**Who needs it, and why**
- Builders of robots and compact handling machines, who need a 200 W axis where there is little depth behind the mounting plate.
- Product: a flat AC servo motor with a built-in position encoder, run by a separate drive.

**Ratings**
- 200 W, 0.637 N·m at 3000 rpm; 1.91 N·m peak; 5000 rpm at most.
- 8192 counts per turn.
- Shaft loads: 245 N radial at the middle of the key, 20 mm in front of the mounting face, and 68 N axial either way.
- Bearing life of 20,000 h at 3000 rpm under both loads.

**Must fit**
- Machine: 80 mm square flange, 70 h7 pilot 3 mm high, four 7 mm holes on a 90 mm circle. M6 socket screws go in from behind with a straight key.
- Driven hub: shaft 14 h6, reaching 30 mm from the mounting face, key 5 × 5 × 16, M5 thread in the end.
- Drive: 200 V class, 2.0 A continuous, 6.0 A peak; 5 V and one data pair for the encoder.
- Drive leads: M23 × 1 connectors, six-way with a leading centre earth pin, and 17-way for signals.

**Size and mass**
- At most 75 mm behind the mounting face.
- Inside a 90 mm square, except for cable exits on one side, which may stand out 20 mm.
- At least 200 mm of free cable to each connector.
- At most 1.6 kg with cables and connectors.

**Surroundings**
- Air at 0 to 40 °C.
- IP55, except at the shaft opening.

**Making**
- 20,000 a year, by a small-motor factory.
- No hand-laid windings.
- The factory moulds no plastic wall under 0.6 mm.

## Design

**Seventy-five millimetres to share**

The depth limit shapes everything. Windings, two bearings and an encoder must fit in 75 mm, while the flange already gives me 80 mm of width. At equal magnetic and electric loading, torque goes with bore squared times stack length. A 36 mm bore with a 15 mm stack has the right scale: 1.91 N·m at the gap's mean radius of 17.75 mm is 108 N, spread over 1650 mm² of rotor, or 0.065 N/mm². A slimmer motor with a 25 mm bore would need 15 × (36/25)² = 31 mm of stack. That is 16 mm more, and breaks the limit. An outer rotor would give a larger gap radius, but its windings would sit inside, away from the housing that must cool them. I keep the rotor inside.

The stations come out as flange 11.5 mm, stator frame 31, rear bracket 5.5 and encoder cover 19: 67 mm in all. The body is 80 mm across its flats, with the corners cut back for the mounting screws. An M6 head of 10 mm clears the frame by 0.4 mm. A 12 mm washer won't go in: the buyer must still be asked to do without, and a tightening torque set that the casting bears.

**Teeth wound in the open**

Distributed windings cross each other at the ends and cost depth. Twelve slots and eight poles allow one coil per tooth, and its ends stand only 5.3 mm beyond the stack.

A one-piece stator would be stiffer, but its slots open only 1.8 mm at the bore. Even a winding nozzle that just fits would take about 0.9 mm from each coil side, nearly a third of its room. So the stator is twelve separate teeth, joined by tongue and groove. Each is wound by machine with 87 turns of 0.5 mm wire, and four coils in series make a phase. The teeth are stacks of thirty 0.5 mm sheets of M400-50A, stamped and interlocked in the die.

Two moulded PBT half-bobbins insulate each tooth. Overlapping their 0.9 mm skirts would need walls of 0.45 mm, below what we can mould. They end 0.2 mm apart instead, over a 0.1 mm film, which runs on 7.3 mm each way from the joint.

I estimate 0.35 N·m/A warm, so rated torque takes 0.637/0.35 = 1.8 A. In 0.196 mm² of copper that is over 9 A/mm². Air round the coils won't carry that heat away, so the windings are potted in epoxy against the frame. At 5000 rpm the cold motor generates 0.37/√3 × 524 = 112 V between lines, well under the 200 V supply, though the winding's drop under load comes on top.

The frame is extruded 6063-T6. A casting with 1.3° of draft would lose 0.7 mm over this length, from a wall of about 4 mm. The frame is shrunk on 0.1 mm tight. At 90 °C it has grown about 0.06 mm more than the iron, and still grips by 0.04 mm as drawn. The tolerances of bore and stator, not yet set, must add up to less. Shrinking distorts the spigot seats, so they are finished afterwards, from the stator bore. Flange, bracket and cover have bosses, ribs and pockets that differ from face to face. At 20,000 a year these are A380 die castings, machined where they fit.

**Magnets that don't grow with their core**

Two eight-pole NdFeB rings, 35 mm outside, leave a 0.5 mm air gap. Cogging repeats every 15°, so the rings are turned 7.5° against each other. At 5000 rpm their rim runs at 9.2 m/s, and hoop stress is about 7500 × 9.2² = 0.6 N/mm², where sintered NdFeB bears about 80. They need no sleeve.

Heat is the harder problem. Over 100 K the steel core grows 0.035 mm on its diameter, and the rings hardly grow. A hard epoxy could burst them or tear off. I leave 0.1 mm all round for elastic silicone, cured at 120 °C in a centring fixture before the rings are magnetised. Peak torque shears the bond by only about 0.1 N/mm².

**Side load and knocks**

The bearings are 35 mm apart, and the load acts 25 mm in front of the first. The front one takes 245 × 60/35 = 420 N, the rear one 175 N. A wave washer adds 32 N of preload to the 68 N thrust. The front equivalent load is 0.56 × 420 + 2.1 × 100 = 445 N. A 6202 rated at 7.8 kN lasts about 30,000 h at 3000 rpm; a 6002 at 5.85 kN would reach about 13,000 h and fail. The rear bearing is a 6001. Both have shields and C3 clearance, because their tight seats and a warm shaft use up some of it.

The shaft is C45, ground on its seats. Bending under the front bearing is 6.1 N·m over 331 mm³, or 18 N/mm². Even trebled for notches and press fit, that is 55, against some 250 for C45 in rotating bending. A pressed steel cover clamps the outer ring from the front. The inner ring is pressed on with retaining compound, since a circlip would need room in front. If a blow slips that joint, the washer goes flat after 0.5 mm and the rear bearing stops the rotor, with 0.5 mm, less the bearing's own play, still between the code disc and the emitter's block.

**An encoder set while it runs**

A magnetic sensor would be shorter, but it would have to be screened from the rotor's field, and the depth allows an optical disc. Its 2048 lines, read four times, give 8192 counts. Half the hub's 0.01 mm play, at a track radius of 15.2 mm, is 0.019°, less than half a count.

The glass disc is glued to an aluminium hub that slides on the shaft. With the encoder running, the PPS housing is centred within its 0.3 mm float and screwed down. The hub is then set for gap and zero, and two set screws lock it. This takes skilled minutes on each motor, but spares us tight tolerances through the whole stack of parts.

**Cables and water**

M23 connectors on the body would crowd its 67 mm length, so both cables leave through moulded PBT outlets. Inside each, a rubber cone grips the jacket and its lip seals the seat. O-rings of 1 mm are squeezed 22% at the front spigot and under the cover. The frame-to-bracket joint takes liquid gasket, because the power cable's window cuts through it.

The phase cores are soldered to a ring board behind the coils. The earth core passes through the bracket to a lug on a bare boss. The encoder leads make one turn round the encoder, so the cover lifts off with the plug still in.

**Assembly**

The teeth are wound, closed into a ring, soldered to the board, shrunk into the frame and potted. The front bearing goes into the flange, its cover is screwed down, and the rotor is pressed in. The stator is guided down over the magnets, then comes the bracket with its washer, and four M3 × 40 screws tie the housing together. Earth, power outlet, encoder, cover and encoder outlet follow. For service, both joints of the frame have slots for a lever.

**Check against the brief**

- Rated torque: 1.8 A against the drive's 2.0 A by estimate, before friction and iron loss, so not shown; torque constant and continuous heating to be tested.
- Peak torque: 1.93 N·m estimated warm at 6 A. This is a thin margin, at the drive's limit; to be tested. If either torque falls short, the stack must grow into the 8 mm of spare depth.
- 5000 rpm: voltage allows it; to be tested.
- 8192 counts: met by line count. 5 V and one data pair: met, on four ways of the plug.
- Shaft loads and life: met by calculation, about 30,000 h for 20,000.
- Depth: met, 67 mm of 75.
- Square: met, 80.15 mm of 90, over the label. Exits: met, 17 mm of 20.
- Free cable: met, about 230 mm for power and for signals, over the 200 asked.
- Mass: met, 1.4 kg of 1.6, of which the connectors are 0.2 kg.
- Flange, shaft, connectors and screw access: met, without washers.
- IP55: to be tested. Both power-outlet screws stand behind the cable, where the bracket has metal for them, so the front of that seal is the place to watch.
- 0 to 40 °C: to be tested, with thermal shock on the magnet bond first.
- Windings: met, all machine-wound. Moulded walls: met, the thinnest 0.63 mm against 0.6, in the encoder outlet.
- 20,000 a year: not shown; station times must be worked out, the encoder's setting first.

design.py (build123d, millimetres) builds the pieces and their assembly, and ends with product, the parts list, where each made piece names the folder of its shop programs. Its other words: bodies: what moves as one, the first standing still; joins: how the copies of a body hold; joints: a tree, each at 0 in the pose drawn; cables: drawn only; order: each copy with the way it comes from, and how far; show: about six seconds of the product at work; stands: false if it is held, hung or bolted down; mounted: what a wall, door or bench holds; in_place: wound, tied or threaded where it sits; yearly: how many are made in a year; spec: the ratings, loads, sizes and flows of such a product; drives: what moves each axis; tools: tool points with their payload; tolerances: datums, sizes and fits that matter, by piece. Part 1 of 2:

FILE: design.py
"""Flat AC servo motor: 200 W, 200 V, 0.637 N m at 3000 rpm, 80 mm flange, 13-bit optical encoder.

Every piece has the motor's axis, or its own, along z. A station (a name that ends in _AT) is a distance behind
the mounting face; angles run about the axis from the cable side, downward first.
"""
import functools
import math

from build123d import *


# Outline and stations
BODY = 80  # across the flats of flange and body
LOBE, LOBE_R, RELIEF_R = 25.5, 2, 8.5  # the corners are cut back for a key on the mounting bolts
FRAME_AT, BRACKET_AT, COVER_AT, BACK_AT = 11.5, 42.5, 48, 67
DRAFT_OUT, DRAFT_IN, DRAFT_PLASTIC = 1.3, 3, 0.5
STOCK = 0.5  # on cast faces that are machined
ROOT = 0.6  # fillet at the roots of cast ribs, bosses and spigots
LEAD = 0.4  # lead-in chamfers
SEAM = 0.3  # chamfer at the ends of the frame
SLIP = 0.06  # the spigot of the encoder cover is so much under its bore
SPIGOT_PLAY = 0.01  # H7/j6 at both ends of the frame: the mounting face runs true to the shaft within 0.03 as drawn
PRY_W, PRY_H, PRY_DEEP = 7, 0.8, 2  # a slot for a lever in both joints of the frame, on the side away from the cables

# Front flange: the usual face of an 80 mm servo, a 70 h7 pilot and four M6 bolts on a 90 mm circle
FLANGE_T, FLANGE_R = 8, 6
PILOT_D, PILOT_H = 70, 3
BOLT_D, BOLT_CIRCLE = 7, 90
RECESS_D, RECESS_AT = 49, 1.4
TIE_R, TIE_ANGLE, LID_ANGLE = 41.5, 30, 60  # tie screws in four lobes, cover screws in the other four
TIE_SINK = 3.6  # countersink of the tie screws' threads
FLANGE_CORES = [(36, 14.5, 4), (13.5, 36.2, 4), (21, 35, 5.6), (31.3, 22.6, 2.8)]  # x, y and size in each quarter
FRONT_SPIGOT_D, FRONT_SPIGOT_H = 70, 3.5
POCKET_D, POCKET_AT = 66.8, 4  # room for the coil ends
FRONT_BOSS_D, FRONT_BOSS_AT, FRONT_LIP_D, CAP_BOSS_AT = 41, 12.2, 30, 9.7
RIB, BOSS_D = 2, 6.5  # ribs and screw bosses of the castings
DOWEL_D, DOWEL_L, DOWEL_R, DOWEL_ANGLE = 2.5, 6, 38.7, 195  # clocks flange and bracket on the frame

# Bearings: bore, outside, width, outside of the inner ring, corner of the outer ring
FRONT_BEARING, FRONT_BEARING_AT = (15, 35, 11, 21.4, 0.6), -0.5  # 6202: it takes 420 N of the rated side load, and lasts 30000 h at 3000 rpm with the thrust
REAR_BEARING, REAR_BEARING_AT = (12, 28, 8, 17.1, 0.3), 36
# A blow on the shaft's end lays the wave washer flat after 0.5; neck, rear bearing and bracket then stop the rotor, with the disc still 0.5 from the emitter's block
WAVE_OD, WAVE_ID, WAVE_T, WAVE_H, WAVE_FREE = 27.6, 23, 0.3, 0.8, 1.8  # it presses with 32 N
WAVE_INTO = 0.1

# Bearing cover: it lies 1.1 behind the shaft's shoulder, so a hub whose bore has a chamfer of 1 clears it by 0.4
CAP_T, CAP_D, CAP_HOLE = 0.91, 48.5, 20
CAP_CUP_D, CAP_WALL_ANGLE, CAP_STEP_D, CAP_STEP_H = 35, 65, 29, 0.5  # inside sizes
CAP_SCREW_R, CAP_SCREW_L, CAP_SCREW_HOLE = 21.8, 6, 2.7
CAP_AT = RECESS_AT - 0.2  # the rim stands off the floor, so that the screws clamp the outer ring whatever its width

# Stator frame
STATOR_D = 72
STATOR_SHRINK = 0.1  # the frame goes on at 150 C; at 90 C it has grown by 0.06 more than the iron, and still grips
FRAME_LIP_D = 69.6  # the stator stops on this lip
REAR_SPIGOT_D, SEAT_RUN_OUT = 72.6, 0.3  # the shrink fit opens the frame, so the seats of both spigots are finished after it, from the stator's bore
FRAME_VOID = 3.5  # eight extruded holes
SEAL_CORD, SEAL_GAP, SEAL_GROOVE = 1, 0.78, 1.5  # O-rings are squeezed into this gap
POWER_AT, WINDOW = 41, 7.2  # the power cable passes, in its jacket, a round-ended window between frame and bracket

# Stator: 12 slots, 8 poles, star; 0.37 N m/A cold and 0.35 warm, 1.93 N m warm at 6 A
SLOTS, STATOR_TURN, STATOR_BORE = 12, 15, 36
SHEET, SHEETS, STACK_AT = 0.5, 30, 16.5
STACK = SHEET * SHEETS
TOOTH_W, SHOE_W, SHOE_EDGE_X, SHOE_X, YOKE_X = 5.6, 7.6, 18.5, 19.6, 31.5
TONGUE_D, TONGUE_R = 1.4, 34.3
INTERLOCKS, INTERLOCK_D, INTERLOCK_H, INTERLOCK_TIGHT = [(22.5, 0), (32.5, 0)], 1.5, 0.25, 0.02  # half-sheared pegs, by which the die stacks the sheets
SKIRT, SADDLE, END_PLAY = 0.9, 1.1, 0.1  # insulator walls in the slot and over the tooth's end; skirts and film stop short, since stacks differ in height
FILM, CREASE_R = 0.1, 0.2
LINER = FILM + SKIRT
OUTER_WALL_R, OUTER_WALL_H, INNER_WALL_H = 33, 6, 3.5
PINS = [(31.75, -3.2), (31.75, 3.2)]  # the winder wraps start and finish of a coil on two pins in the rear insulator
PIN_D, PIN_L, PIN_TIGHT, PIN_FROM, PIN_LEDGE, PIN_NOTCH, WRAP_TURNS = 0.8, 6.5, 0.06, 1.3, 4, 2.6, 3
SLOT_GAP = 0.15  # from a coil to the middle of its slot; two films and the resin part the phases
WIRE_D, TURNS, COIL_OHMS = 0.5, 87, 0.44  # the bobbin holds 89 turns of grade 2 wire
HALF_SLOT = math.radians(180 / SLOTS)
COIL_IN, COIL_OUT = SHOE_X + LINER, YOKE_X - LINER
STACK_MID = STACK_AT + STACK / 2

# Wiring board and potting
WIRING_OD, WIRING_ID, WIRING_T = 67.4, 38.5, 1.2
WIRING_AT = STACK_AT + STACK + OUTER_WALL_H
PIN_HOLE, TERMINAL_HOLE = 1.2, 1.6
PHASES = "UWV"  # of the terminals, and of the coils clockwise as seen from the shaft's end: the sequence U, V, W turns the shaft forward, anticlockwise
TERMINALS = [(28.3, 3.1), (25, 0), (21.5, -3.1)]
TERMINAL_D, TERMINAL_H = 2, 3.5
POTTING_FROM, POTTING_TO, POTTING_BOSS_GAP = 10.5, 39.7, 0.5
POTTING_WALL_TO, POTTING_END_R = 36.4, 34.3  # from here on, a collar of the potting mould keeps the resin off the bracket's seat and out of the cable's window

# Shaft: 14 h6 with a DIN 6885 key seat and an M5 end
SHAFT_D, SHAFT_OUT, SHAFT_TAP = 14, 30, 8
KEY_W, KEY_L, KEY_SEAT, KEY_AT = 5, 16, 3, -20  # the key lies underneath
COLLAR_D, CORE_SEAT_D, NECK_D, TAIL_D, TAIL_AT = 19, 17, 16, 11, 44.5
STUB_D, STUB_AT, STUB_END_AT, STUB_PLAY, CENTRE_D = 6, 49.5, 63.5, 0.01, 2.5
UNDERCUT_W, UNDERCUT_DEEP = 0.8, 0.25  # grinding reliefs
BEARING_TIGHT = 0.01  # k5 in the rings' own tolerance; the front ring goes on with retaining compound, and holds 5 kN at the loosest fit
KEY_TIGHT, CORE_TIGHT = 0.02, 0.045  # P9 key seat; H7/u6 in the core's reamed bore

# Rotor: 0.22 kg and 2.09e-5 kg m2 with shaft, inner rings and disc
MAGNET_OD, MAGNET_ID, MAGNET_SKEW = 35, 29, 7.5
# The core grows with heat and the rings don't, so they are bonded with an elastic magnet adhesive: self-priming, low-volatile silicone, 50 Shore A, 200% stretch.
# It cures by addition at 120 C, hotter than the rotor runs, while a fixture holds the rings true to the shaft; they are magnetised afterwards
GLUE_GAP = 0.2  # on the diameter
CORE_LIP_D, CORE_LIP = 31, 0.8
CORE_RECESS_D, CORE_RECESS = 21, 8  # lightens the core, and takes the balancing putty
CORE_AT = STACK_AT - CORE_LIP

# Rear bracket
BRACKET_T = COVER_AT - BRACKET_AT
WEB, REAR_SPIGOT_H, REAR_POCKET_D, REAR_BOSS_D = 2.5, 2.5, 67, 34
LID_SPIGOT_D, LID_SPIGOT_ID, LID_SPIGOT_H, LID_SEAL_Z = 74, 69, 3.5, 0.8
HUB_PILOT_D, HUB_PILOT_H, SHAFT_HOLE = 20, 3.5, 13
MOUNT_R, MOUNT_H, MOUNT_ANGLE = 28.5, 2, 90
EARTH_R, EARTH_ANGLE, EARTH_D = 29, 62, 7  # on the encoder's side, faced with the mounts and masked from the paint
EARTH_WAY_R, EARTH_WAY_ANGLE, EARTH_WAY_L, EARTH_WAY_W = 30, 27, 8, 4  # the earth core comes through the web with its lug on
TIE_SEAT, TIE_L, TIE_BORE = 2.2, 40, 6

# Encoder
HOUSING_AT, HOUSING_T, ENCODER_D, EAR_W = COVER_AT + MOUNT_H, 2, 50, 7
POST_R, POST_D, POST_H, POST_ANGLE, POST_HOLE = 21.2, 5, 5.5, 30, 1.8
DETECTOR_AT, DETECTOR_T = HOUSING_AT + HOUSING_T, 0.8
DETECTOR_IN, DETECTOR_OUT, DETECTOR_FROM, DETECTOR_TO = 10, 23.6, 159, 236
DETECTOR_PEGS, PEG_D = [(21, 166), (13, 224)], 1.5  # radius, angle
TRACK_R = 15.2  # emitter and detector face each other on the side away from the cables
# It is set while it runs, with the rotor held on a pole by direct current in the winding. The hub slides and turns freely on the shaft, and is
# gripped behind the main board: it gives the gap and the zero, and two set screws lock it. The housing is centred on the tracks, and screwed tight
DISC_D, DISC_T, DISC_AT = 36, 1, 54.3  # 0.6 from the detector, 1 from the emitter's block
HUB_D, HUB_FLANGE_D, HUB_FLANGE_T, HUB_AT = 12, 18, 1.5, 50.5
DISC_PLAY = 0.12  # on the diameter: the disc is centred in it, and it stays free of glue, so that the warm hub doesn't burst the glass
HUB_SCREW_D, HUB_SCREW_L, HUB_SCREW_AT, HUB_SCREW_ANGLES = 2.5, 3, 61.2, (45, 135)
HOUSING_FLOAT = 0.3  # each way, on its pilot and its screws
RING_WALL, BLOCK_W, BLOCK_IN, BLOCK_AT, BLOCK_H = 1.1, 7.5, 11.5, 56.3, 3.4
RING_GAP = 0.2  # the main board rests on the posts, not on the dust ring
EMITTER_D, EMITTER_RIM, EMITTER_LEAD, EMITTER_PITCH, EMITTER_PAD_X, LEAD_HOLE = 4.7, 5.4, 0.45, 2.54, -8.5, 0.8
MAIN_AT, MAIN_T, MAIN_HOLE = DETECTOR_AT + POST_H, 1.2, 13
HEADER_R, HEADER_ANGLE, HEADER_PITCH, HEADER_HOLE = 20.8, 217, 1.27, 0.65
HEADER_PIN, HEADER_TAIL, RECEPTACLE_H = 0.4, 2.3, 3.4
CONTACT_GRIP = 0.04
LOOP_R = 29.8  # the leads go once round the encoder, so that the cover lifts off with the plug in
SOCKET_X, SOCKET_WAYS, SOCKET_PITCH, SOCKET_H = 19, 5, 1.25, 4.25

# Encoder cover
LID_H = BACK_AT - COVER_AT
ROOF, LID_ROOM_D, LOBE_CORE_D = 2, 73.2, 5
NOTCH_X, NOTCH_Y, NOTCH_DEEP, NOTCH_R = 32.3, 17.3, 5.3, 3
ROOF_EDGE, NOTCH_EDGE = 0.6, 1
LID_SCREW_L = 18
PAD_X, PAD_W, PAD_Z = 31.8, 7, 4.3  # two pads keep the outlet's screw holes blind

# Cable outlets
POWER_D, CORE_D, SIGNAL_D, PAIR_D = 7, 1.8, 5, 1
POWER_FRONT, POWER_BACK, POWER_W, POWER_BASE, POWER_R = 7.5, 6.8, 21, 4.9, 0.8
POWER_SEAT, POWER_SEAT_PLAY, POWER_SEAT_R = 39.6, 0.4, 2.1  # frame and bracket are milled to one plane under the outlet
POWER_NECK_D, POWER_NECK_H, POWER_TIP_D, POWER_H = 13.8, 10.4, 13.2, 17.4
POWER_SCREW_X, POWER_SCREW_Y, POWER_SCREW_Z = 4.25, 8.3, 3
POWER_CORE_D, POWER_CORES = 3.2, [(-4.25, 7.6), (-4.25, -7.6)]  # pockets under the base
POWER_BUSH = (10, 8.6, 5, 15.4)  # foot, tip and length of the cone that squeezes it, and the end of the room beyond
SIGNAL_AT, SIGNAL_SEAT, SIGNAL_L, SIGNAL_W, SIGNAL_H, SIGNAL_R = 55.5, 39.5, 11, 25, 9, 3
SIGNAL_SCREW_Y, SIGNAL_SCREW_Z = 9.5, 6.6
SIGNAL_CORE_D, SIGNAL_CORES = 2.4, [(x, y) for x in (-3.1, 3.1) for y in (-5.9, 5.9)]  # pockets from below
SIGNAL_BUSH, SIGNAL_HOLE = (7.4, 6.4, 3.5, 7.6), SIGNAL_D + 0.5
OUTLET_EDGE = 0.4
LIP_W, LIP_ROOM, LIP_PLAY, LIP_SQUEEZE = 0.65, 1.2, 0.45, 0.3  # the lip of a bush is the outlet's gasket, squeezed by 20%
BUSH_SQUEEZE, BUSH_SHORT = 0.23, 0.5  # its cone grips the jacket over the screws' last 1.6, squeezed by 13 to 23%, and swells into the room beyond its nose

COUPLER_D, COUPLER_NUT_AF, COUPLER_NUT_L, COUPLER_ROLL = 25, 23, 10, 0
COUPLER_NOSE_D, COUPLER_NOSE_L, COUPLER_INSERT = 23, 20, 28
COUPLER_PIN_L, EARTH_LEADS = 9, 1.5  # the earth pin stands forward, and mates first
POWER_COUPLER, SIGNAL_COUPLER = (21, 27, 28, 43), (21, 27, 26, 39)  # joint, start and diameter of the band, length of the body
POWER_COUPLER_AT, POWER_COUPLER_WAY = (28, 157.5, COUPLER_D / 2), 145.5
SIGNAL_COUPLER_AT, SIGNAL_COUPLER_WAY = (7.5, 124.5, SIGNAL_COUPLER[2] / 2), 183

LABEL_W, LABEL_L, LABEL_T, LABEL_AT = 34, 21, 0.15, 27

# Metric coarse threads: pitch, and clearance hole
PITCH = {2: 0.4, 2.5: 0.45, 3: 0.5, 5: 0.8}
CLEAR = {2: 2.4, 2.5: 2.9, 3: 3.4}
ON_FLOOR = (Align.CENTER, Align.CENTER, Align.MIN)


def polar(r, angle):
    return r * math.cos(math.radians(angle)), r * math.sin(math.radians(angle))


def circle_of(r, count, first=0):
    return [polar(r, first + k * 360 / count) for k in range(count)]


def radial(angle):
    """Lays z outward at that angle."""
    return Rot(0, 0, angle) * Rot(0, 90, 0)


def lean(depth, angle):
    return depth * math.tan(math.radians(angle))


def section(points, radii=None):
    """Half a section through (r, z) points, to revolve; radii rounds the corners, by their index."""
    with BuildSketch(Plane.XZ) as half:
        Polygon(*points, align=None)
        for k, radius in (radii or {}).items():
            fillet(half.vertices().sort_by_distance((*points[k], 0))[0], radius)
    return half.sketch


def blind_hole(d, depth, drill_d, drill_depth):
    """Section of a tapped or reamed hole that runs from z = 0 toward +z, with its drill's point."""
    point = drill_depth + lean(drill_d / 2, 31)
    return section([(0, 0), (d / 2, 0), (d / 2, depth), (drill_d / 2, depth), (drill_d / 2, drill_depth), (0, point)])


def body_outline(z=0):
    with BuildSketch(Plane.XY.offset(z)) as outline:
        Rectangle(BODY, 2 * LOBE)
        Rectangle(2 * LOBE, BODY)
        corners = outline.vertices().group_by(lambda v: round(math.hypot(v.X, v.Y)))
        fillet(corners[0], RELIEF_R)
        fillet([v for v in outline.vertices() if math.hypot(v.X, v.Y) > math.hypot(BODY / 2, LOBE) - 0.1], LOBE_R)
    return outline.sketch


TIES, LID_SCREWS = circle_of(TIE_R, 4, TIE_ANGLE), circle_of(TIE_R, 4, LID_ANGLE)
CAP_SCREWS = circle_of(CAP_SCREW_R, 3)
MOUNTS, POSTS = circle_of(MOUNT_R, 3, MOUNT_ANGLE), circle_of(POST_R, 3, POST_ANGLE)
DOWEL, EARTH = polar(DOWEL_R, DOWEL_ANGLE), polar(EARTH_R, EARTH_ANGLE)
TEETH = [STATOR_TURN + k * 360 / SLOTS for k in range(SLOTS)]
FRONT_SEAT_AT = FRONT_BEARING_AT + FRONT_BEARING[2]
REAR_SEAT_Z = REAR_BEARING_AT + REAR_BEARING[2] + WAVE_H - BRACKET_AT
REAR_BOSS_Z = REAR_BEARING_AT - 0.5 - BRACKET_AT
DOWEL_HOLE = (DOWEL_D + 0.2, DOWEL_L / 2 + 0.5)
CAP_THREAD = (2.5, 5.8, 2.05, 6.6)  # size and depth of the thread, then of its core hole
POWER_THREAD, SIGNAL_THREAD = (2, 4.2, 1.6, 5), (2.5, 4.2, 2.05, 5.4)
EARTH_WAY = Rot(0, 0, EARTH_WAY_ANGLE) * Pos(EARTH_WAY_R, 0)


# Housings

def drilled(d, depth):
    return section([(0, 0), (d / 2, 0), (d / 2, depth), (0, depth + lean(d / 2, 31))])


def cast_spigots(length, front_d, front_h, rear_d, rear_h):
    """Section of the spigots on both faces of a casting, with their stock, draft and root fillets."""
    front, rear, face = front_d / 2 + STOCK, rear_d / 2 + STOCK, length + STOCK
    return section([(0, -front_h), (front - lean(front_h, DRAFT_IN), -front_h), (front, -STOCK), (front + 1, -STOCK),
                    (rear + 1, face), (rear, face), (rear - lean(rear_h, DRAFT_IN), length + rear_h), (0, length + rear_h)], {2: ROOT, 5: ROOT})


def pry_slot(z):
    with BuildSketch(Plane.XY.offset(z)) as slot:
        with Locations((-BODY / 2, 0)):
            RectangleRounded(2 * PRY_DEEP, PRY_W, 1)
    return slot.sketch


def power_seat(station):
    """The outline of the power outlet's seat, on a piece whose z = 0 lies at that station."""
    with BuildSketch(Plane((POWER_SEAT, 0, POWER_AT - POWER_FRONT - POWER_SEAT_PLAY - station), (0, 1, 0), (1, 0, 0))) as seat:
        RectangleRounded(POWER_W + 2 * POWER_SEAT_PLAY, POWER_W, POWER_SEAT_R, align=(Align.CENTER, Align.MIN))
    return seat.sketch


@functools.cache
def flange_casting():
    """The die casting, parted at the stock of the mounting face."""
    end, bore = FRAME_AT + FRONT_SPIGOT_H, FRONT_BEARING[1] / 2 - STOCK
    with BuildPart() as casting:
        with BuildSketch(Plane.XY.offset(-STOCK)):
            RectangleRounded(BODY, BODY, FLANGE_R)
        extrude(amount=FLANGE_T + STOCK, taper=DRAFT_OUT)
        extrude(body_outline(-STOCK), amount=FRAME_AT + 2 * STOCK, taper=DRAFT_OUT)
        revolve(cast_spigots(FRAME_AT, PILOT_D, PILOT_H, FRONT_SPIGOT_D, FRONT_SPIGOT_H), Axis.Z)
        # room for the coil ends, round the bearing boss
        revolve(section([(0, FRONT_BOSS_AT), (FRONT_BOSS_D / 2, FRONT_BOSS_AT), (FRONT_BOSS_D / 2 + lean(FRONT_BOSS_AT - POCKET_AT, DRAFT_IN), POCKET_AT), (RECESS_D / 2 + 1, POCKET_AT),
                         (RECESS_D / 2 + 4, POCKET_AT - 2), (POCKET_D / 2 - 0.5, POCKET_AT - 2), (POCKET_D / 2, end), (0, end)], {2: 1, 3: 2, 4: 2, 5: 1.5}), Axis.Z, mode=Mode.SUBTRACT)
        with BuildSketch(Plane.XY.offset(POCKET_AT - 2.5)):
            with PolarLocations((FRONT_BOSS_D + POCKET_D) / 4, 6):
                Rectangle((POCKET_D - FRONT_BOSS_D) / 2 + 2, RIB + 0.6)
        extrude(amount=6, taper=DRAFT_IN)
        fillet(casting.edges(Select.NEW), ROOT)
        with BuildSketch(Plane.XY.offset(POCKET_AT - 1)):
            with Locations(*CAP_SCREWS):
                Circle(BOSS_D / 2 + 0.3)
        extrude(amount=CAP_BOSS_AT - POCKET_AT + 1, taper=DRAFT_IN)
        fillet(casting.edges(Select.NEW), ROOT)
        # recess, bearing seat and shaft way
        revolve(section([(0, -PILOT_H), (RECESS_D / 2 - STOCK + 0.2, -PILOT_H), (RECESS_D / 2 - STOCK, RECESS_AT - STOCK), (bore + 0.2, RECESS_AT - STOCK),
                         (bore - 0.15, FRONT_SEAT_AT - STOCK), (FRONT_LIP_D / 2 + 0.15, FRONT_SEAT_AT - STOCK), (FRONT_LIP_D / 2, FRONT_BOSS_AT), (0, FRONT_BOSS_AT)],
                        {2: ROOT, 4: ROOT}), Axis.Z, mode=Mode.SUBTRACT)
        with BuildSketch(Plane.XY.offset(-STOCK)):
            with PolarLocations(BOLT_CIRCLE / 2, 4, 45):
                Circle(BOLT_D / 2)
        extrude(amount=FLANGE_T + STOCK, taper=-2, mode=Mode.SUBTRACT)
        # the lobes are cored out from the joint face
        with BuildSketch(Plane.XY.offset(FRAME_AT + STOCK)):
            with PolarLocations(0, 4):
                for x, y, d in FLANGE_CORES:
                    with Locations((x, y)):
                        Circle(d / 2)
        extrude(amount=-FLANGE_T - 1, taper=2, mode=Mode.SUBTRACT)
        fillet(casting.edges(Select.LAST).group_by(Axis.Z)[0], ROOT)
        extrude(pry_slot(FRAME_AT - PRY_H), amount=PRY_H + STOCK, taper=-2 * DRAFT_IN, mode=Mode.SUBTRACT)
    return casting.part


FLANGE_PILOT = [(PILOT_D / 2 - 0.01 - 0.2, -PILOT_H), (PILOT_D / 2 - 0.01, 0.2 - PILOT_H), (PILOT_D / 2 - 0.01, 0), (BODY * 0.7, 0)]
FLANGE_SEAT = [(RECESS_D / 2 + LEAD, -PILOT_H), (RECESS_D / 2, LEAD - PILOT_H), (RECESS_D / 2, RECESS_AT), (FRONT_BEARING[1] / 2 + LEAD, RECESS_AT),
               (FRONT_BEARING[1] / 2, RECESS_AT + LEAD), (FRONT_BEARING[1] / 2, FRONT_SEAT_AT), (FRONT_LIP_D / 2 - 0.5, FRONT_SEAT_AT)]
FRONT_SPIGOT_R, REAR_SPIGOT_R = (FRONT_SPIGOT_D - SPIGOT_PLAY) / 2, (REAR_SPIGOT_D - SPIGOT_PLAY) / 2
FLANGE_SPIGOT = [(FRONT_SPIGOT_R - LEAD, FRAME_AT + FRONT_SPIGOT_H), (FRONT_SPIGOT_R, FRAME_AT + FRONT_SPIGOT_H - LEAD), (FRONT_SPIGOT_R, FRAME_AT), (BODY * 0.6, FRAME_AT)]


def outside(path):
    """What a turning tool takes off beyond a path that starts on an end face."""
    return section([*path, (path[-1][0], path[0][1])])


def inside(path):
    """What a boring bar takes out within a path."""
    return section([(0, path[0][1]), *path, (0, path[-1][1])])


def make_front_flange():
    casting = flange_casting()
    with BuildPart() as flange:
        add(casting)
        for cut in outside(FLANGE_PILOT), inside(FLANGE_SEAT), outside(FLANGE_SPIGOT):
            revolve(cut, Axis.Z, mode=Mode.SUBTRACT)
        with Locations(Plane.XY.reverse()), Locations(*[(x, -y) for x, y in TIES]):
            CounterSinkHole(1.5, TIE_SINK / 2, FRAME_AT, 90)
        for place in CAP_SCREWS:
            revolve(Pos(*place, RECESS_AT) * blind_hole(*CAP_THREAD), Axis(place, (0, 0, 1)), mode=Mode.SUBTRACT)
        revolve(Pos(*DOWEL, FRAME_AT) * Rot(180, 0, 0) * drilled(*DOWEL_HOLE), Axis(DOWEL, (0, 0, 1)), mode=Mode.SUBTRACT)
    return flange.part


FRAME_L = BRACKET_AT - FRAME_AT
FRAME_BORE = [(STATOR_D / 2 + SEAM, FRAME_L), (STATOR_D / 2, FRAME_L - SEAM), (STATOR_D / 2, STACK_AT - FRAME_AT), (FRAME_LIP_D / 2, STACK_AT - FRAME_AT), (FRAME_LIP_D / 2, 0)]
SEAL_SEAT_R = FRONT_SPIGOT_R + SEAL_GAP
FRAME_SEAL_SEAT = [(SEAL_SEAT_R + SEAM, 0), (SEAL_SEAT_R, SEAM), (SEAL_SEAT_R, SEAL_GROOVE), (FRAME_LIP_D / 2 - 0.5, SEAL_GROOVE)]
FRAME_FRONT_SEAT = [(FRONT_SPIGOT_D / 2, SEAL_GROOVE), (FRONT_SPIGOT_D / 2, FRONT_SPIGOT_H + 0.1), (FRAME_LIP_D / 2 - 0.1, FRONT_SPIGOT_H + 0.1 + SEAT_RUN_OUT)]
FRAME_REAR_SEAT = [(REAR_SPIGOT_D / 2 + SEAM, FRAME_L), (REAR_SPIGOT_D / 2, FRAME_L - SEAM), (REAR_SPIGOT_D / 2, FRAME_L - REAR_SPIGOT_H),
                   (STATOR_D / 2 - 0.1, FRAME_L - REAR_SPIGOT_H - SEAT_RUN_OUT - 0.1)]
DOWEL_SEAT = (DOWEL_D - 0.02, DOWEL_L / 2 + 0.5, DOWEL_D - 0.2, DOWEL_L / 2 + 1.2)


def make_stator_frame():
    with BuildPart() as frame:
        extrude(body_outline(), amount=FRAME_L)
        chamfer(frame.edges().filter_by(Plane.XY), SEAM)
        for path in FRAME_BORE, FRAME_SEAL_SEAT, FRAME_FRONT_SEAT, FRAME_REAR_SEAT:
            revolve(inside(path), Axis.Z, mode=Mode.SUBTRACT)
        with Locations(*TIES, *LID_SCREWS):
            Hole(FRAME_VOID / 2)
        extrude(power_seat(FRAME_AT), amount=1, mode=Mode.SUBTRACT)
        with BuildSketch(Plane((BODY / 2, 0, POWER_AT + WINDOW / 2 - FRAME_AT), (0, 0, 1), (1, 0, 0))):
            SlotCenterToCenter(WINDOW, WINDOW)
        extrude(amount=(STATOR_D - BODY) / 2 - 1, mode=Mode.SUBTRACT)
        for end in Pos(*DOWEL), Pos(*DOWEL, FRAME_L) * Rot(180, 0, 0):
            revolve(end * blind_hole(*DOWEL_SEAT), Axis(DOWEL, (0, 0, 1)), mode=Mode.SUBTRACT)
    return frame.part


@functools.cache
def bracket_casting():
    """The die casting, parted at the stock of the face toward the frame."""
    web, top, bore = BRACKET_T - WEB, BRACKET_T + LID_SPIGOT_H, REAR_BEARING[1] / 2 - STOCK
    with BuildPart() as casting:
        extrude(body_outline(-STOCK), amount=BRACKET_T + 2 * STOCK, taper=DRAFT_OUT)
        revolve(cast_spigots(BRACKET_T, REAR_SPIGOT_D, REAR_SPIGOT_H, LID_SPIGOT_D, LID_SPIGOT_H), Axis.Z)
        revolve(section([(0, -REAR_SPIGOT_H), (REAR_POCKET_D / 2 + 0.3, -REAR_SPIGOT_H), (REAR_POCKET_D / 2, web), (0, web)], {2: 1}), Axis.Z, mode=Mode.SUBTRACT)
        revolve(section([(0, top), (LID_SPIGOT_ID / 2 + 0.2, top), (LID_SPIGOT_ID / 2, BRACKET_T), (0, BRACKET_T)], {2: 1}), Axis.Z, mode=Mode.SUBTRACT)
        # bearing boss, and the pilot of the encoder housing
        revolve(section([(bore + 0.25, REAR_BOSS_Z), (REAR_BOSS_D / 2 - 0.5, REAR_BOSS_Z), (REAR_BOSS_D / 2, web + 0.5), (HUB_PILOT_D / 2 + STOCK, BRACKET_T - 0.5),
                         (HUB_PILOT_D / 2 + STOCK - 0.2, BRACKET_T + HUB_PILOT_H), (0, BRACKET_T + HUB_PILOT_H), (0, REAR_SEAT_Z - STOCK), (bore - 0.25, REAR_SEAT_Z - STOCK)], {7: ROOT}), Axis.Z)
        fillet(casting.edges(Select.NEW), 1)
        revolve(section([(0, REAR_SEAT_Z - STOCK), (SHAFT_HOLE / 2, REAR_SEAT_Z - STOCK), (SHAFT_HOLE / 2 + 0.3, top), (0, top)]), Axis.Z, mode=Mode.SUBTRACT)
        with BuildSketch(Plane.XY.offset(web + 0.5)):
            with PolarLocations((REAR_BOSS_D + REAR_POCKET_D) / 4, 5, MOUNT_ANGLE, 300):
                Rectangle((REAR_POCKET_D - REAR_BOSS_D) / 2 + 2, RIB + 0.3)
        extrude(amount=-2.5, taper=DRAFT_IN)
        fillet(casting.edges(Select.NEW), ROOT)
        # three mounts of the encoder, the earth boss, and the way of the earth core
        for places, d in (MOUNTS, BOSS_D), ([EARTH], EARTH_D):
            with BuildSketch(Plane.XY.offset(BRACKET_T - WEB / 2)):
                with Locations(*places):
                    Circle(d / 2 + lean(WEB / 2, DRAFT_IN))
            extrude(amount=WEB / 2 + MOUNT_H + STOCK, taper=DRAFT_IN)
            fillet(casting.edges(Select.NEW), ROOT)
        with BuildSketch(Plane.XY.offset(BRACKET_T)):
            with Locations(EARTH_WAY):
                SlotOverall(EARTH_WAY_L, EARTH_WAY_W, rotation=90)
        extrude(amount=-WEB, taper=-2 * DRAFT_IN, mode=Mode.SUBTRACT)
        # window of the power cable, and the slot for a lever
        with BuildSketch(Plane((BODY / 2, 0, POWER_AT + WINDOW / 2 - BRACKET_AT), (0, 1, 0), (1, 0, 0))) as window:
            Trapezoid(WINDOW + lean(WINDOW, 2 * DRAFT_IN), WINDOW, 90 - DRAFT_IN, align=(Align.CENTER, Align.MAX))
            fillet(window.vertices().group_by(Axis.Y)[-1], WINDOW / 2 - 0.2)
        extrude(amount=(REAR_POCKET_D - BODY) / 2 - 1, mode=Mode.SUBTRACT)
        extrude(pry_slot(PRY_H), amount=-PRY_H - STOCK, taper=-2 * DRAFT_IN, mode=Mode.SUBTRACT)
    return casting.part


BRACKET_SPIGOT = [(REAR_SPIGOT_R - LEAD, -REAR_SPIGOT_H), (REAR_SPIGOT_R, LEAD - REAR_SPIGOT_H), (REAR_SPIGOT_R, 0), (BODY * 0.6, 0)]
BRACKET_SEAT = [(REAR_BEARING[1] / 2 + 0.01 + LEAD, REAR_BOSS_Z), (REAR_BEARING[1] / 2 + 0.01, REAR_BOSS_Z + LEAD), (REAR_BEARING[1] / 2 + 0.01, REAR_SEAT_Z), (SHAFT_HOLE / 2 - 0.5, REAR_SEAT_Z)]
BRACKET_LID_SPIGOT = [((LID_SPIGOT_D - SLIP) / 2 - SEAM, BRACKET_T + LID_SPIGOT_H), ((LID_SPIGOT_D - SLIP) / 2, BRACKET_T + LID_SPIGOT_H - SEAM), ((LID_SPIGOT_D - SLIP) / 2, BRACKET_T), (BODY * 0.6, BRACKET_T)]
LID_SEAL_R = LID_SPIGOT_D / 2 - SEAL_GAP
HUB_PILOT_Z = BRACKET_T + MOUNT_H - 0.3


def make_rear_bracket():
    casting = bracket_casting()
    with BuildPart() as bracket:
        add(casting)
        for cut in outside(BRACKET_SPIGOT), inside(BRACKET_SEAT), outside(BRACKET_LID_SPIGOT):
            revolve(cut, Axis.Z, mode=Mode.SUBTRACT)
        with BuildSketch(Plane.XY.offset(BRACKET_T + LID_SEAL_Z)):
            Circle(BODY / 2)
            Circle(LID_SEAL_R, mode=Mode.SUBTRACT)
        extrude(amount=SEAL_GROOVE, mode=Mode.SUBTRACT)
        # seats of the encoder housing
        with BuildSketch(Plane.XY.offset(HUB_PILOT_Z)):
            Circle(HUB_PILOT_D / 2 + 2)
            Circle(HUB_PILOT_D / 2, mode=Mode.SUBTRACT)
        extrude(amount=HUB_PILOT_H, mode=Mode.SUBTRACT)
        with Locations(*[(*place, BRACKET_T + MOUNT_H) for place in MOUNTS]):
            Cylinder(BOSS_D / 2 + 0.5, 1, align=ON_FLOOR, mode=Mode.SUBTRACT)
            Hole(1.25)
        with Locations((*EARTH, BRACKET_T + MOUNT_H)):
            Cylinder(EARTH_D / 2 + 0.5, 1, align=ON_FLOOR, mode=Mode.SUBTRACT)
        with Locations(*[(*place, BRACKET_T) for place in TIES]):
            CounterBoreHole(CLEAR[3] / 2, TIE_BORE / 2, BRACKET_T - TIE_SEAT)
        with Locations(*LID_SCREWS, EARTH):
            Hole(1.5)
        revolve(Pos(*DOWEL) * drilled(*DOWEL_HOLE), Axis(DOWEL, (0, 0, 1)), mode=Mode.SUBTRACT)
        extrude(power_seat(BRACKET_AT), amount=1, mode=Mode.SUBTRACT)
        for y in -POWER_SCREW_Y, POWER_SCREW_Y:
            mouth = (POWER_SEAT, y, POWER_AT + POWER_SCREW_X - BRACKET_AT)
            revolve(Pos(mouth) * Rot(0, -90, 0) * blind_hole(*POWER_THREAD), Axis(mouth, (1, 0, 0)), mode=Mode.SUBTRACT)
    return bracket.part


@functools.cache
def cover_casting():
    """The die casting, parted at the stock of its joint face."""
    room = LID_H - ROOF
    with BuildPart() as casting:
        extrude(body_outline(-STOCK), amount=LID_H + STOCK, taper=DRAFT_OUT - 0.2)
        with BuildSketch(Plane.XY.offset(LID_H - NOTCH_DEEP)):
            with PolarLocations(0, 4), Locations((NOTCH_X + 6, -NOTCH_Y - 6)):
                RectangleRounded(12, 12, NOTCH_R)
        extrude(amount=NOTCH_DEEP, taper=-DRAFT_IN, mode=Mode.SUBTRACT)
        fillet([edge for edge in casting.edges(Select.NEW) if edge.bounding_box().size.Z > NOTCH_DEEP / 2], NOTCH_EDGE)
        fillet(casting.edges().group_by(Axis.Z)[-1], ROOF_EDGE)
        revolve(section([(0, -STOCK), (LID_ROOM_D / 2, -STOCK), (LID_ROOM_D / 2 - lean(room, 2.2), room), (0, room)], {2: 1.5}), Axis.Z, mode=Mode.SUBTRACT)
        with BuildSketch(Plane.XY.offset(room + 0.5)):
            with Locations((PAD_X, -SIGNAL_SCREW_Y), (PAD_X, SIGNAL_SCREW_Y)):
                RectangleRounded(PAD_W + 0.5, PAD_W, 1.5, align=(Align.MIN, Align.CENTER))
        extrude(amount=PAD_Z - room - 0.5, taper=2.2)
        fillet(casting.edges(Select.NEW), ROOT)
        # the lobes without a screw are cored out
        with BuildSketch(Plane.XY.offset(-STOCK)):
            with Locations(*TIES):
                Circle(LOBE_CORE_D / 2)
        extrude(amount=room - 1.5, taper=2.5, mode=Mode.SUBTRACT)
    return casting.part


LID_MOUTH = [(LID_SPIGOT_D / 2 + LEAD, 0), (LID_SPIGOT_D / 2, LEAD), (LID_SPIGOT_D / 2, LID_SPIGOT_H + 0.4), (LID_ROOM_D / 2 - 1, LID_SPIGOT_H + 0.4)]
SIGNAL_Z, SEAT_PLAY = SIGNAL_AT - COVER_AT, 0.4


def make_encoder_cover():
    casting = cover_casting()
    with BuildPart() as cover:
        add(casting)
        split(bisect_by=Plane.XY)
        revolve(inside(LID_MOUTH), Axis.Z, mode=Mode.SUBTRACT)
        with Locations(*LID_SCREWS):
            Hole(CLEAR[3] / 2)
        seat = Plane((SIGNAL_SEAT, 0, SIGNAL_Z), (0, 1, 0), (1, 0, 0))
        with BuildSketch(seat):
            RectangleRounded(SIGNAL_W + SEAT_PLAY, SIGNAL_L + SEAT_PLAY, SIGNAL_R + SEAT_PLAY / 2)
        extrude(amount=1, mode=Mode.SUBTRACT)
        with BuildSketch(seat):
            Circle(SIGNAL_HOLE / 2)
        extrude(amount=-5, mode=Mode.SUBTRACT)
        for y in -SIGNAL_SCREW_Y, SIGNAL_SCREW_Y:
            mouth = (SIGNAL_SEAT, y, SIGNAL_Z)
            revolve(Pos(mouth) * Rot(0, -90, 0) * blind_hole(*SIGNAL_THREAD), Axis(mouth, (1, 0, 0)), mode=Mode.SUBTRACT)
    return cover.part


CAP_DEEP = CAP_AT - FRONT_BEARING_AT


def cap_faces(reach):
    """The two faces of the bearing cover, from the axis out to reach; z = 0 is the back of its rim."""
    cup, step, t = CAP_CUP_D / 2, CAP_STEP_D / 2, CAP_T
    shift, low = t * math.tan(math.atan2(CAP_STEP_H, 0.9) / 2), -CAP_DEEP - CAP_STEP_H
    foot, wall = cup + lean(CAP_DEEP, 90 - CAP_WALL_ANGLE), lean(t, CAP_WALL_ANGLE / 2)
    back = [(0, low), (step - 0.45, low), (step + 0.45, -CAP_DEEP), (cup, -CAP_DEEP), (foot, 0), (reach, 0)]
    front = [(0, low - t), (step - 0.45 + shift, low - t), (step + 0.45 + shift, -CAP_DEEP - t), (cup + wall, -CAP_DEEP - t), (foot + wall, -t), (reach, -t)]
    return (back, {3: 0.9, 4: 0.6 + t}), (front, {3: 0.9 + t, 4: 0.6})


def make_bearing_cover():
    (back, back_radii), (front, front_radii) = cap_faces(CAP_D / 2)
    radii = back_radii | {2 * len(back) - 1 - k: r for k, r in front_radii.items()}
    with BuildPart() as cap:
        revolve(section(back + front[::-1], radii), Axis.Z)
        Hole(CAP_HOLE / 2)
        with Locations(*CAP_SCREWS):
            Hole(CAP_SCREW_HOLE / 2)
    return cap.part


# Stator; a tooth points along +x

def wedge(x):
    """Half the width that a coil and its insulator may take at x."""
    return x * math.tan(HALF_SLOT) - SLOT_GAP


def tooth_outline():
    far = STATOR_D / 2 + 1
    half = [(STATOR_BORE / 2 - 1, SHOE_W / 2), (SHOE_EDGE_X, SHOE_W / 2), (SHOE_X, TOOTH_W / 2), (YOKE_X, TOOTH_W / 2), (YOKE_X, YOKE_X * math.tan(HALF_SLOT)), (far, far * math.tan(HALF_SLOT))]
    with BuildSketch() as tooth:
        Polygon(*[(x, -y) for x, y in half], *half[::-1], align=None)
        fillet([v for v in tooth.vertices() if abs(v.X - YOKE_X) + abs(abs(v.Y) - TOOTH_W / 2) < 0.01], 0.3)
        Circle((STATOR_D + STATOR_SHRINK) / 2, mode=Mode.INTERSECT)
        Circle(STATOR_BORE / 2, mode=Mode.SUBTRACT)
        with Locations(polar(TONGUE_R, -180 / SLOTS)):
            Circle(TONGUE_D / 2)
        with Locations(polar(TONGUE_R, 180 / SLOTS)):
            Circle(TONGUE_D / 2 + 0.02, mode=Mode.SUBTRACT)
    return tooth.sketch


def make_lamination():
    with BuildPart() as sheet:
        extrude(tooth_outline(), amount=SHEET)
        with Locations(*INTERLOCKS):
            Cylinder((INTERLOCK_D - INTERLOCK_TIGHT) / 2, INTERLOCK_H, align=ON_FLOOR, mode=Mode.SUBTRACT)
        with Locations(*[(*place, SHEET) for place in INTERLOCKS]):
            Cylinder(INTERLOCK_D / 2, INTERLOCK_H, align=ON_FLOOR)
    return sheet.part


def make_end_lamination():
    """Pierced where the others have pegs, so that the stacks leave the die one by one."""
    with BuildPart() as sheet:
        extrude(tooth_outline(), amount=SHEET)
        with Locations(*INTERLOCKS):
            Hole((INTERLOCK_D - INTERLOCK_TIGHT) / 2)
    return sheet.part


def outer_wall(radius=OUTER_WALL_R):
    with BuildSketch() as wall:
        Polygon((COIL_OUT, -wedge(COIL_OUT)), (STATOR_D / 2, -wedge(STATOR_D / 2)), (STATOR_D / 2, wedge(STATOR_D / 2)), (COIL_OUT, wedge(COIL_OUT)), align=None)
        Circle(radius, mode=Mode.INTERSECT)
    return wall.sketch


def inner_wall():
    with BuildSketch() as wall:
        with Locations((SHOE_X + LINER / 2, 0)):
            Rectangle(LINER, 2 * wedge(SHOE_X))
    return wall.sketch


def slot_corners(off):
    """The half slot at +y, so far off the iron: from the shoe's edge by the tooth and the yoke to the middle of the slot, and back along it."""
    near, far, flank = SHOE_X + off, YOKE_X - off, TOOTH_W / 2 + off
    return [(near, wedge(near)), (near, flank), (far, flank), (far, wedge(far)), (COIL_IN, wedge(COIL_IN))]


def make_slot_liner():
    """Its flap stands open while the coil is wound, and is then laid over it; z = 0 is the middle of the stack."""
    with BuildPart() as liner:
        with BuildSketch():
            with BuildLine():
                FilletPolyline(*slot_corners(FILM), radius=CREASE_R)
                offset(amount=FILM, side=Side.RIGHT)
            make_face()
        extrude(amount=STACK / 2 - END_PLAY, both=True)
    return liner.part


def skirt_outline():
    """What an insulator lays on the film in the slot at +y."""
    on_film, at_coil = slot_corners(FILM)[:4], slot_corners(LINER)[:4]
    with BuildSketch() as skirt:
        Polygon(*on_film, *at_coil[::-1], align=None)
        fillet([skirt.vertices().sort_by_distance((*corner, 0))[0] for corner in on_film[1:]], CREASE_R)
    return skirt.sketch


def make_insulator():
    """Half a bobbin: z = 0 lies on the end of the stack."""
    with BuildPart() as insulator:
        with BuildSketch(Plane.YZ.offset(COIL_IN - 0.3)) as saddle:
            Rectangle(TOOTH_W + 2 * LINER, SADDLE, align=(Align.CENTER, Align.MIN))
            fillet(saddle.vertices().group_by(Axis.Y)[-1], LINER)
        extrude(amount=COIL_OUT - COIL_IN + 0.6)
        extrude(outer_wall(), amount=OUTER_WALL_H, taper=DRAFT_PLASTIC)
        extrude(inner_wall(), amount=INNER_WALL_H, taper=DRAFT_PLASTIC)
        with BuildSketch(Plane.XY.offset(PIN_LEDGE)):
            with Locations(*PINS):
                Rectangle(4, PIN_NOTCH)
        extrude(amount=OUTER_WALL_H - PIN_LEDGE, taper=-DRAFT_PLASTIC, mode=Mode.SUBTRACT)
        with Locations(*[(*pin, PIN_FROM) for pin in PINS]):
            Cylinder((PIN_D - PIN_TIGHT) / 2, PIN_LEDGE, align=ON_FLOOR, mode=Mode.SUBTRACT)
        with BuildSketch():
            add(skirt_outline())
            mirror(about=Plane.XZ)
        extrude(amount=END_PLAY - STACK / 2, taper=DRAFT_PLASTIC)
    return insulator.part


def make_coil_pin():
    with BuildPart() as pin:
        Cylinder(PIN_D / 2, PIN_L, align=ON_FLOOR)
        chamfer(pin.edges().filter_by(GeomType.CIRCLE), 0.25)
    return pin.part


def coil_sections():
    """The outside of the winding at both walls of the bobbin; z = 0 is the middle of the stack."""
    out = []
    for x in COIL_IN, COIL_OUT:
        build = wedge(x) - TOOTH_W / 2 - LINER
        with BuildSketch(Plane.YZ.offset(x)) as layer:
            RectangleRounded(2 * wedge(x), STACK + 2 * (SADDLE + build), LINER + build)
        out.append(layer.sketch)
    return out


def make_coil():
    wrap = STACK / 2 + PIN_LEDGE + 0.1
    with BuildPart() as coil:
        loft(coil_sections(), ruled=True)
        with BuildSketch(Plane.YZ.offset(COIL_OUT - WIRE_D)):
            with Locations(*[(y, wrap + WIRE_D) for _, y in PINS]):
                Circle(WIRE_D / 2)
        extrude(amount=2 * WIRE_D)
        with Locations(*[(*pin, wrap) for pin in PINS]):
            Cylinder(PIN_D / 2 + WIRE_D, WRAP_TURNS * WIRE_D, align=ON_FLOOR)
            Cylinder(PIN_D / 2, WRAP_TURNS * WIRE_D, align=ON_FLOOR, mode=Mode.SUBTRACT)
        with BuildSketch(Plane.YZ):
            RectangleRounded(TOOTH_W + 2 * LINER, STACK + 2 * SADDLE, LINER)
        extrude(amount=STATOR_D / 2, mode=Mode.SUBTRACT)
    return coil.part


def make_wiring_board():
    with BuildPart() as board:
        with BuildSketch():
            Circle(WIRING_OD / 2)
            Circle(WIRING_ID / 2, mode=Mode.SUBTRACT)
            with PolarLocations(0, SLOTS, STATOR_TURN), Locations(*PINS):
                Circle(PIN_HOLE / 2, mode=Mode.SUBTRACT)
            with Locations(*TERMINALS):
                Circle(TERMINAL_HOLE / 2, mode=Mode.SUBTRACT)
        extrude(amount=WIRING_T)
    return board.part


def make_terminal():
    r, shank = TERMINAL_D / 2, TERMINAL_HOLE / 2 - 0.05
    with BuildPart() as terminal:
        revolve(section([(0, -WIRING_T), (shank, -WIRING_T), (shank, 0), (r, 0), (r, 1.3), (r - 0.4, 1.3), (r - 0.4, TERMINAL_H - 0.4), (r, TERMINAL_H - 0.4), (r, TERMINAL_H), (0, TERMINAL_H)]), Axis.Z)
    return terminal.part


def make_potting():
    """Resin round the windings, cast in a shut mould on a mandrel; z = 0 is the middle of the stack."""
    front, back, half = POTTING_FROM - STACK_MID, POTTING_TO - STACK_MID, STACK / 2
    bore, boss, wall = STATOR_BORE / 2 + 0.1, FRONT_BOSS_D / 2 + POTTING_BOSS_GAP, POTTING_WALL_TO - STACK_MID
    over_boss, board = FRONT_BOSS_AT + POTTING_BOSS_GAP - STACK_MID, WIRING_AT + WIRING_T - STACK_MID
    with BuildPart() as tooth:
        loft(coil_sections(), ruled=True)
        extrude(tooth_outline(), amount=half, both=True)
        extrude(outer_wall(OUTER_WALL_R + 0.1), amount=half + OUTER_WALL_H, both=True)
        extrude(inner_wall(), amount=half + INNER_WALL_H, both=True)
        with BuildSketch():
            Polygon(*[(x, side * (wedge(x) + FILM * 1.1)) for x, side in ((SHOE_X, -1), (YOKE_X, -1), (YOKE_X, 1), (SHOE_X, 1))], align=None)
        extrude(amount=half, both=True)
        with BuildSketch():
            with Locations(*PINS):
                Circle(PIN_D / 2)
        extrude(amount=half + PIN_FROM + PIN_L)
    with BuildPart() as resin:
        revolve(section([(bore, over_boss), (boss, over_boss), (boss + 1, front), (OUTER_WALL_R, front), (OUTER_WALL_R, -half - 1), (FRAME_LIP_D / 2, -half - 1), (FRAME_LIP_D / 2, -half),
                         (OUTER_WALL_R, -half), (OUTER_WALL_R, half), (STATOR_D / 2, half), (STATOR_D / 2, wall), (POTTING_END_R, wall), (POTTING_END_R, board), (OUTER_WALL_R, back), (bore, back)]), Axis.Z)
        with PolarLocations(0, SLOTS, STATOR_TURN):
            add(tooth.part, mode=Mode.SUBTRACT)
        with BuildSketch(Plane.XY.offset(WIRING_AT - STACK_MID)):
            Circle(WIRING_OD / 2)
            Circle(WIRING_ID / 2, mode=Mode.SUBTRACT)
        extrude(amount=WIRING_T, mode=Mode.SUBTRACT)
        with Locations(*[(*place, board) for place in TERMINALS]):
            Cylinder(TERMINAL_D / 2, TERMINAL_H, align=ON_FLOOR, mode=Mode.SUBTRACT)
    return resin.part

# Rotor

def shaft_steps():
    """Diameter, from, to, and whether it is a ground seat; z = 0 lies in the mounting face."""
    return [(SHAFT_D - 0.01, -SHAFT_OUT, -PILOT_H, True), (FRONT_BEARING[0] + BEARING_TIGHT, -PILOT_H, FRONT_SEAT_AT, True), (COLLAR_D, FRONT_SEAT_AT, CORE_AT, False),
            (CORE_SEAT_D + CORE_TIGHT, CORE_AT, STACK_AT + STACK, True), (NECK_D, STACK_AT + STACK, REAR_BEARING_AT, False), (REAR_BEARING[0] + BEARING_TIGHT, REAR_BEARING_AT, TAIL_AT, True),
            (TAIL_D, TAIL_AT, STUB_AT, False), (STUB_D - STUB_PLAY, STUB_AT, STUB_END_AT, True)]


def shaft_undercuts():
    """Diameter at the root, and the middle, of the relief at each shoulder that a ring is pressed against."""
    return [(FRONT_BEARING[0] - 2 * UNDERCUT_DEEP, FRONT_SEAT_AT - UNDERCUT_W / 2), (CORE_SEAT_D - 2 * UNDERCUT_DEEP, CORE_AT + UNDERCUT_W / 2),
            (REAR_BEARING[0] - 2 * UNDERCUT_DEEP, REAR_BEARING_AT + UNDERCUT_W / 2)]


def shaft_profile(stock=0):
    """(r, z) from the front end to the rear, with a lead-in on each seat; stock is left on the seats for grinding."""
    points = []
    for d, start, end, seat in shaft_steps():
        r, edge = d / 2 + stock * seat, (2 * LEAD if start == -SHAFT_OUT else 0.2) + stock
        points += [(r - edge, start), (r, start + edge)] if seat and start < FRONT_SEAT_AT else [(r, start)]
        points += [(r, end - edge), (r - edge, end)] if seat and end > CORE_AT else [(r, end)]
    return points


SHAFT_THREAD = (5, SHAFT_TAP, 4.2, SHAFT_TAP + 3)
SHAFT_SINK = SHAFT_THREAD[0] + 2 * LEAD


def make_shaft():
    with BuildPart() as shaft:
        revolve(section([(0, -SHAFT_OUT), *shaft_profile(), (0, STUB_END_AT)]), Axis.Z)
        for d, z in shaft_undercuts():
            with BuildSketch(Plane.XZ):
                with Locations((d / 2, z)):
                    Rectangle(0.5, UNDERCUT_W, align=(Align.MIN, Align.CENTER))
            revolve(axis=Axis.Z, mode=Mode.SUBTRACT)
        revolve(Pos(0, 0, -SHAFT_OUT) * blind_hole(*SHAFT_THREAD), Axis.Z, mode=Mode.SUBTRACT)
        for end, d in (Pos(0, 0, -SHAFT_OUT), SHAFT_SINK), (Pos(0, 0, STUB_END_AT) * Rot(180, 0, 0), CENTRE_D):
            revolve(end * section([(0, 0), (d / 2, 0), (0, d / 2)]), Axis.Z, mode=Mode.SUBTRACT)
        with BuildSketch(Plane((0, SHAFT_D / 2 - KEY_SEAT, KEY_AT), (0, 0, 1), (0, 1, 0))):
            SlotOverall(KEY_L - KEY_TIGHT, KEY_W - KEY_TIGHT)
        extrude(amount=KEY_W, mode=Mode.SUBTRACT)
    return shaft.part


def make_key():
    with BuildPart() as key:
        with BuildSketch():
            SlotOverall(KEY_L, KEY_W)
        extrude(amount=KEY_W)
        chamfer(key.edges().filter_by(Plane.XY), 0.3)
    return key.part


CORE_L = CORE_LIP + STACK
CORE_OUTSIDE = [((MAGNET_ID - GLUE_GAP) / 2 - LEAD, CORE_L), ((MAGNET_ID - GLUE_GAP) / 2, CORE_L - LEAD), ((MAGNET_ID - GLUE_GAP) / 2, CORE_LIP), (CORE_LIP_D / 2, CORE_LIP), (CORE_LIP_D / 2, 0)]
CORE_BORE = [(CORE_RECESS_D / 2 + SEAM, CORE_L), (CORE_RECESS_D / 2, CORE_L - SEAM), (CORE_RECESS_D / 2, CORE_L - CORE_RECESS), (CORE_SEAT_D / 2 + SEAM, CORE_L - CORE_RECESS),
             (CORE_SEAT_D / 2, CORE_L - CORE_RECESS - SEAM), (CORE_SEAT_D / 2, SEAM), (CORE_SEAT_D / 2 + SEAM, 0)]


def make_rotor_core():
    with BuildPart() as core:
        revolve(section(CORE_OUTSIDE + CORE_BORE[::-1]), Axis.Z)
    return core.part


def make_ring(outer, inner, length, edge=0.0):
    with BuildPart() as ring:
        with BuildSketch():
            Circle(outer / 2)
            Circle(inner / 2, mode=Mode.SUBTRACT)
        extrude(amount=length)
        if edge:
            chamfer(ring.edges().filter_by(GeomType.CIRCLE), edge)
    return ring.part


def ball_track(bore, outer, width, play=0.0):
    with BuildSketch(Plane.XZ) as track:
        with Locations(((bore + outer) / 4, width / 2)):
            Circle((outer - bore) * 0.14 + play)
    return track.sketch


def make_inner_ring(bore, outer, width, land, _):
    blank = make_ring(land, bore, width, 0.3)
    with BuildPart() as ring:
        add(blank)
        revolve(ball_track(bore, outer, width, 0.02), Axis.Z, mode=Mode.SUBTRACT)
    return ring.part


def make_outer_ring(bore, outer, width, land, corner):
    """With its shields and its row of balls."""
    shield = outer / 2 - (outer - land) / 5
    with BuildPart() as ring:
        revolve(section([(land / 2 + 0.1, 0.4), (shield, 0.4), (shield, 0), (outer / 2 - corner, 0), (outer / 2, corner), (outer / 2, width - corner), (outer / 2 - corner, width),
                         (shield, width), (shield, width - 0.4), (land / 2 + 0.1, width - 0.4)]), Axis.Z)
        revolve(ball_track(bore, outer, width), Axis.Z)
    return ring.part


def wave(radius):
    turns = [math.radians(10 * i) for i in range(36)]
    rise = (WAVE_H - WAVE_T) / 2 + WAVE_INTO
    return Edge.make_spline([(radius * math.cos(a), radius * math.sin(a), rise + rise * math.cos(3 * a)) for a in turns], periodic=True)


def make_wave_washer():
    with BuildPart() as washer:
        extrude(Face.make_surface_from_curves(wave(WAVE_ID / 2), wave(WAVE_OD / 2)), amount=WAVE_T, dir=(0, 0, 1))
    return washer.part


# Encoder

HEADER = Rot(0, 0, HEADER_ANGLE) * Pos(HEADER_R, 0)
HEADER_PINS = [((column - 0.5) * HEADER_PITCH, (2 - row) * HEADER_PITCH) for row in range(5) for column in range(2)]
HEADER_HOLES = [tuple((HEADER * Pos(*pin)).position)[:2] for pin in HEADER_PINS]
EMITTER_PADS = [(EMITTER_PAD_X, y * EMITTER_PITCH / 2) for y in (-1, 1)]
PEGS = [polar(*peg) for peg in DETECTOR_PEGS]


def make_encoder_housing():
    with BuildPart() as housing:
        with BuildSketch():
            Circle(ENCODER_D / 2)
            with PolarLocations(MOUNT_R - EAR_W / 2, 3, MOUNT_ANGLE):
                SlotCenterToCenter(EAR_W, EAR_W)
            Circle(HUB_PILOT_D / 2 + HOUSING_FLOAT, mode=Mode.SUBTRACT)
            with Locations(*MOUNTS):
                Circle(2.5 / 2 + HOUSING_FLOAT, mode=Mode.SUBTRACT)
            with Locations(HEADER):
                RectangleRounded(3.4, 7.2, 0.8, mode=Mode.SUBTRACT)
        extrude(amount=HOUSING_T)
        with BuildSketch(Plane.XY.offset(HOUSING_T)):
            with Locations(*POSTS):
                Circle(POST_D / 2)
        extrude(amount=POST_H, taper=DRAFT_PLASTIC)
        with BuildSketch(Plane.XY.offset(HOUSING_T + POST_H)):
            with Locations(*POSTS):
                Circle(POST_HOLE / 2 + 0.03)
        extrude(amount=-HOUSING_T - POST_H, taper=DRAFT_PLASTIC, mode=Mode.SUBTRACT)
        with Locations(*[(*peg, HOUSING_T) for peg in PEGS]):
            Cylinder(PEG_D / 2, DETECTOR_T + 0.3, align=ON_FLOOR)
    return housing.part


def make_detector_board():
    middle = (DETECTOR_FROM + DETECTOR_TO) / 2
    with BuildPart() as board:
        with BuildSketch():
            Polygon((0, 0), *[polar(2 * DETECTOR_OUT, a) for a in (DETECTOR_FROM, middle, DETECTOR_TO)], align=None)
            Circle(DETECTOR_OUT, mode=Mode.INTERSECT)
            Circle(DETECTOR_IN, mode=Mode.SUBTRACT)
            with Locations(*PEGS):
                Circle(PEG_D / 2 + 0.05, mode=Mode.SUBTRACT)
            with Locations(*HEADER_HOLES):
                Circle(HEADER_HOLE / 2, mode=Mode.SUBTRACT)
        extrude(amount=DETECTOR_T)
    return board.part


HUB_L = STUB_END_AT - HUB_AT
HUB_SEAT_Z = DISC_AT - HUB_AT
HUB_FRONT = [(HUB_D / 2 - SEAM, 0), (HUB_D / 2, SEAM), (HUB_D / 2, HUB_SEAT_Z - HUB_FLANGE_T), (HUB_FLANGE_D / 2, HUB_SEAT_Z - HUB_FLANGE_T)]
HUB_BACK = [((HUB_D - DISC_PLAY) / 2 - SEAM, HUB_L), ((HUB_D - DISC_PLAY) / 2, HUB_L - SEAM), ((HUB_D - DISC_PLAY) / 2, HUB_SEAT_Z), (HUB_FLANGE_D / 2, HUB_SEAT_Z)]
HUB_BORE = [(STUB_D / 2 + SEAM, 0), (STUB_D / 2, SEAM), (STUB_D / 2, HUB_L)]


def make_disc_hub():
    with BuildPart() as hub:
        revolve(section([*HUB_FRONT, *HUB_BACK[::-1], *HUB_BORE[::-1]]), Axis.Z)
        with Locations(*[Pos(0, 0, HUB_SCREW_AT - HUB_AT) * radial(angle) for angle in HUB_SCREW_ANGLES]):
            Cylinder(HUB_SCREW_D / 2, HUB_D, align=ON_FLOOR, mode=Mode.SUBTRACT)
    return hub.part


BLOCK_Z = BLOCK_AT - DETECTOR_AT
EMITTER_AT = BLOCK_AT + BLOCK_H


def make_dust_ring():
    """Hangs from the main board, screens the disc from dust and holds the emitter over the detector; z = 0 lies on the housing."""
    with BuildPart() as ring:
        with BuildSketch(Plane.XY.offset(BLOCK_Z)):
            with Locations((-(BLOCK_IN + ENCODER_D / 2) / 2 - 1, 0)):
                RectangleRounded(ENCODER_D / 2 - BLOCK_IN + 2, BLOCK_W, 1)
            Circle(ENCODER_D / 2 - 0.1, mode=Mode.INTERSECT)
        extrude(amount=BLOCK_H, taper=DRAFT_PLASTIC)
        inner, slope = ENCODER_D / 2 - RING_WALL, lean(BLOCK_Z, DRAFT_PLASTIC)
        revolve(section([(inner + slope, RING_GAP), (ENCODER_D / 2 - slope, RING_GAP), (ENCODER_D / 2, BLOCK_Z), (ENCODER_D / 2 - slope / 2, POST_H), (inner + slope / 2, POST_H), (inner, BLOCK_Z)]), Axis.Z)
        with BuildSketch(Plane.XY.offset(BLOCK_Z)):
            with Locations((-TRACK_R, 0)):
                Circle(EMITTER_D / 2 + 0.03)
        extrude(amount=BLOCK_H, taper=-DRAFT_PLASTIC, mode=Mode.SUBTRACT)
        with BuildSketch(Plane.XY.offset(BLOCK_Z + BLOCK_H)):
            with Locations((-TRACK_R - 6.2, 0)):
                RectangleRounded(4.2, BLOCK_W - 2.6, 0.6)
        extrude(amount=RING_WALL - BLOCK_H, taper=2 * DRAFT_PLASTIC, mode=Mode.SUBTRACT)
    return ring.part
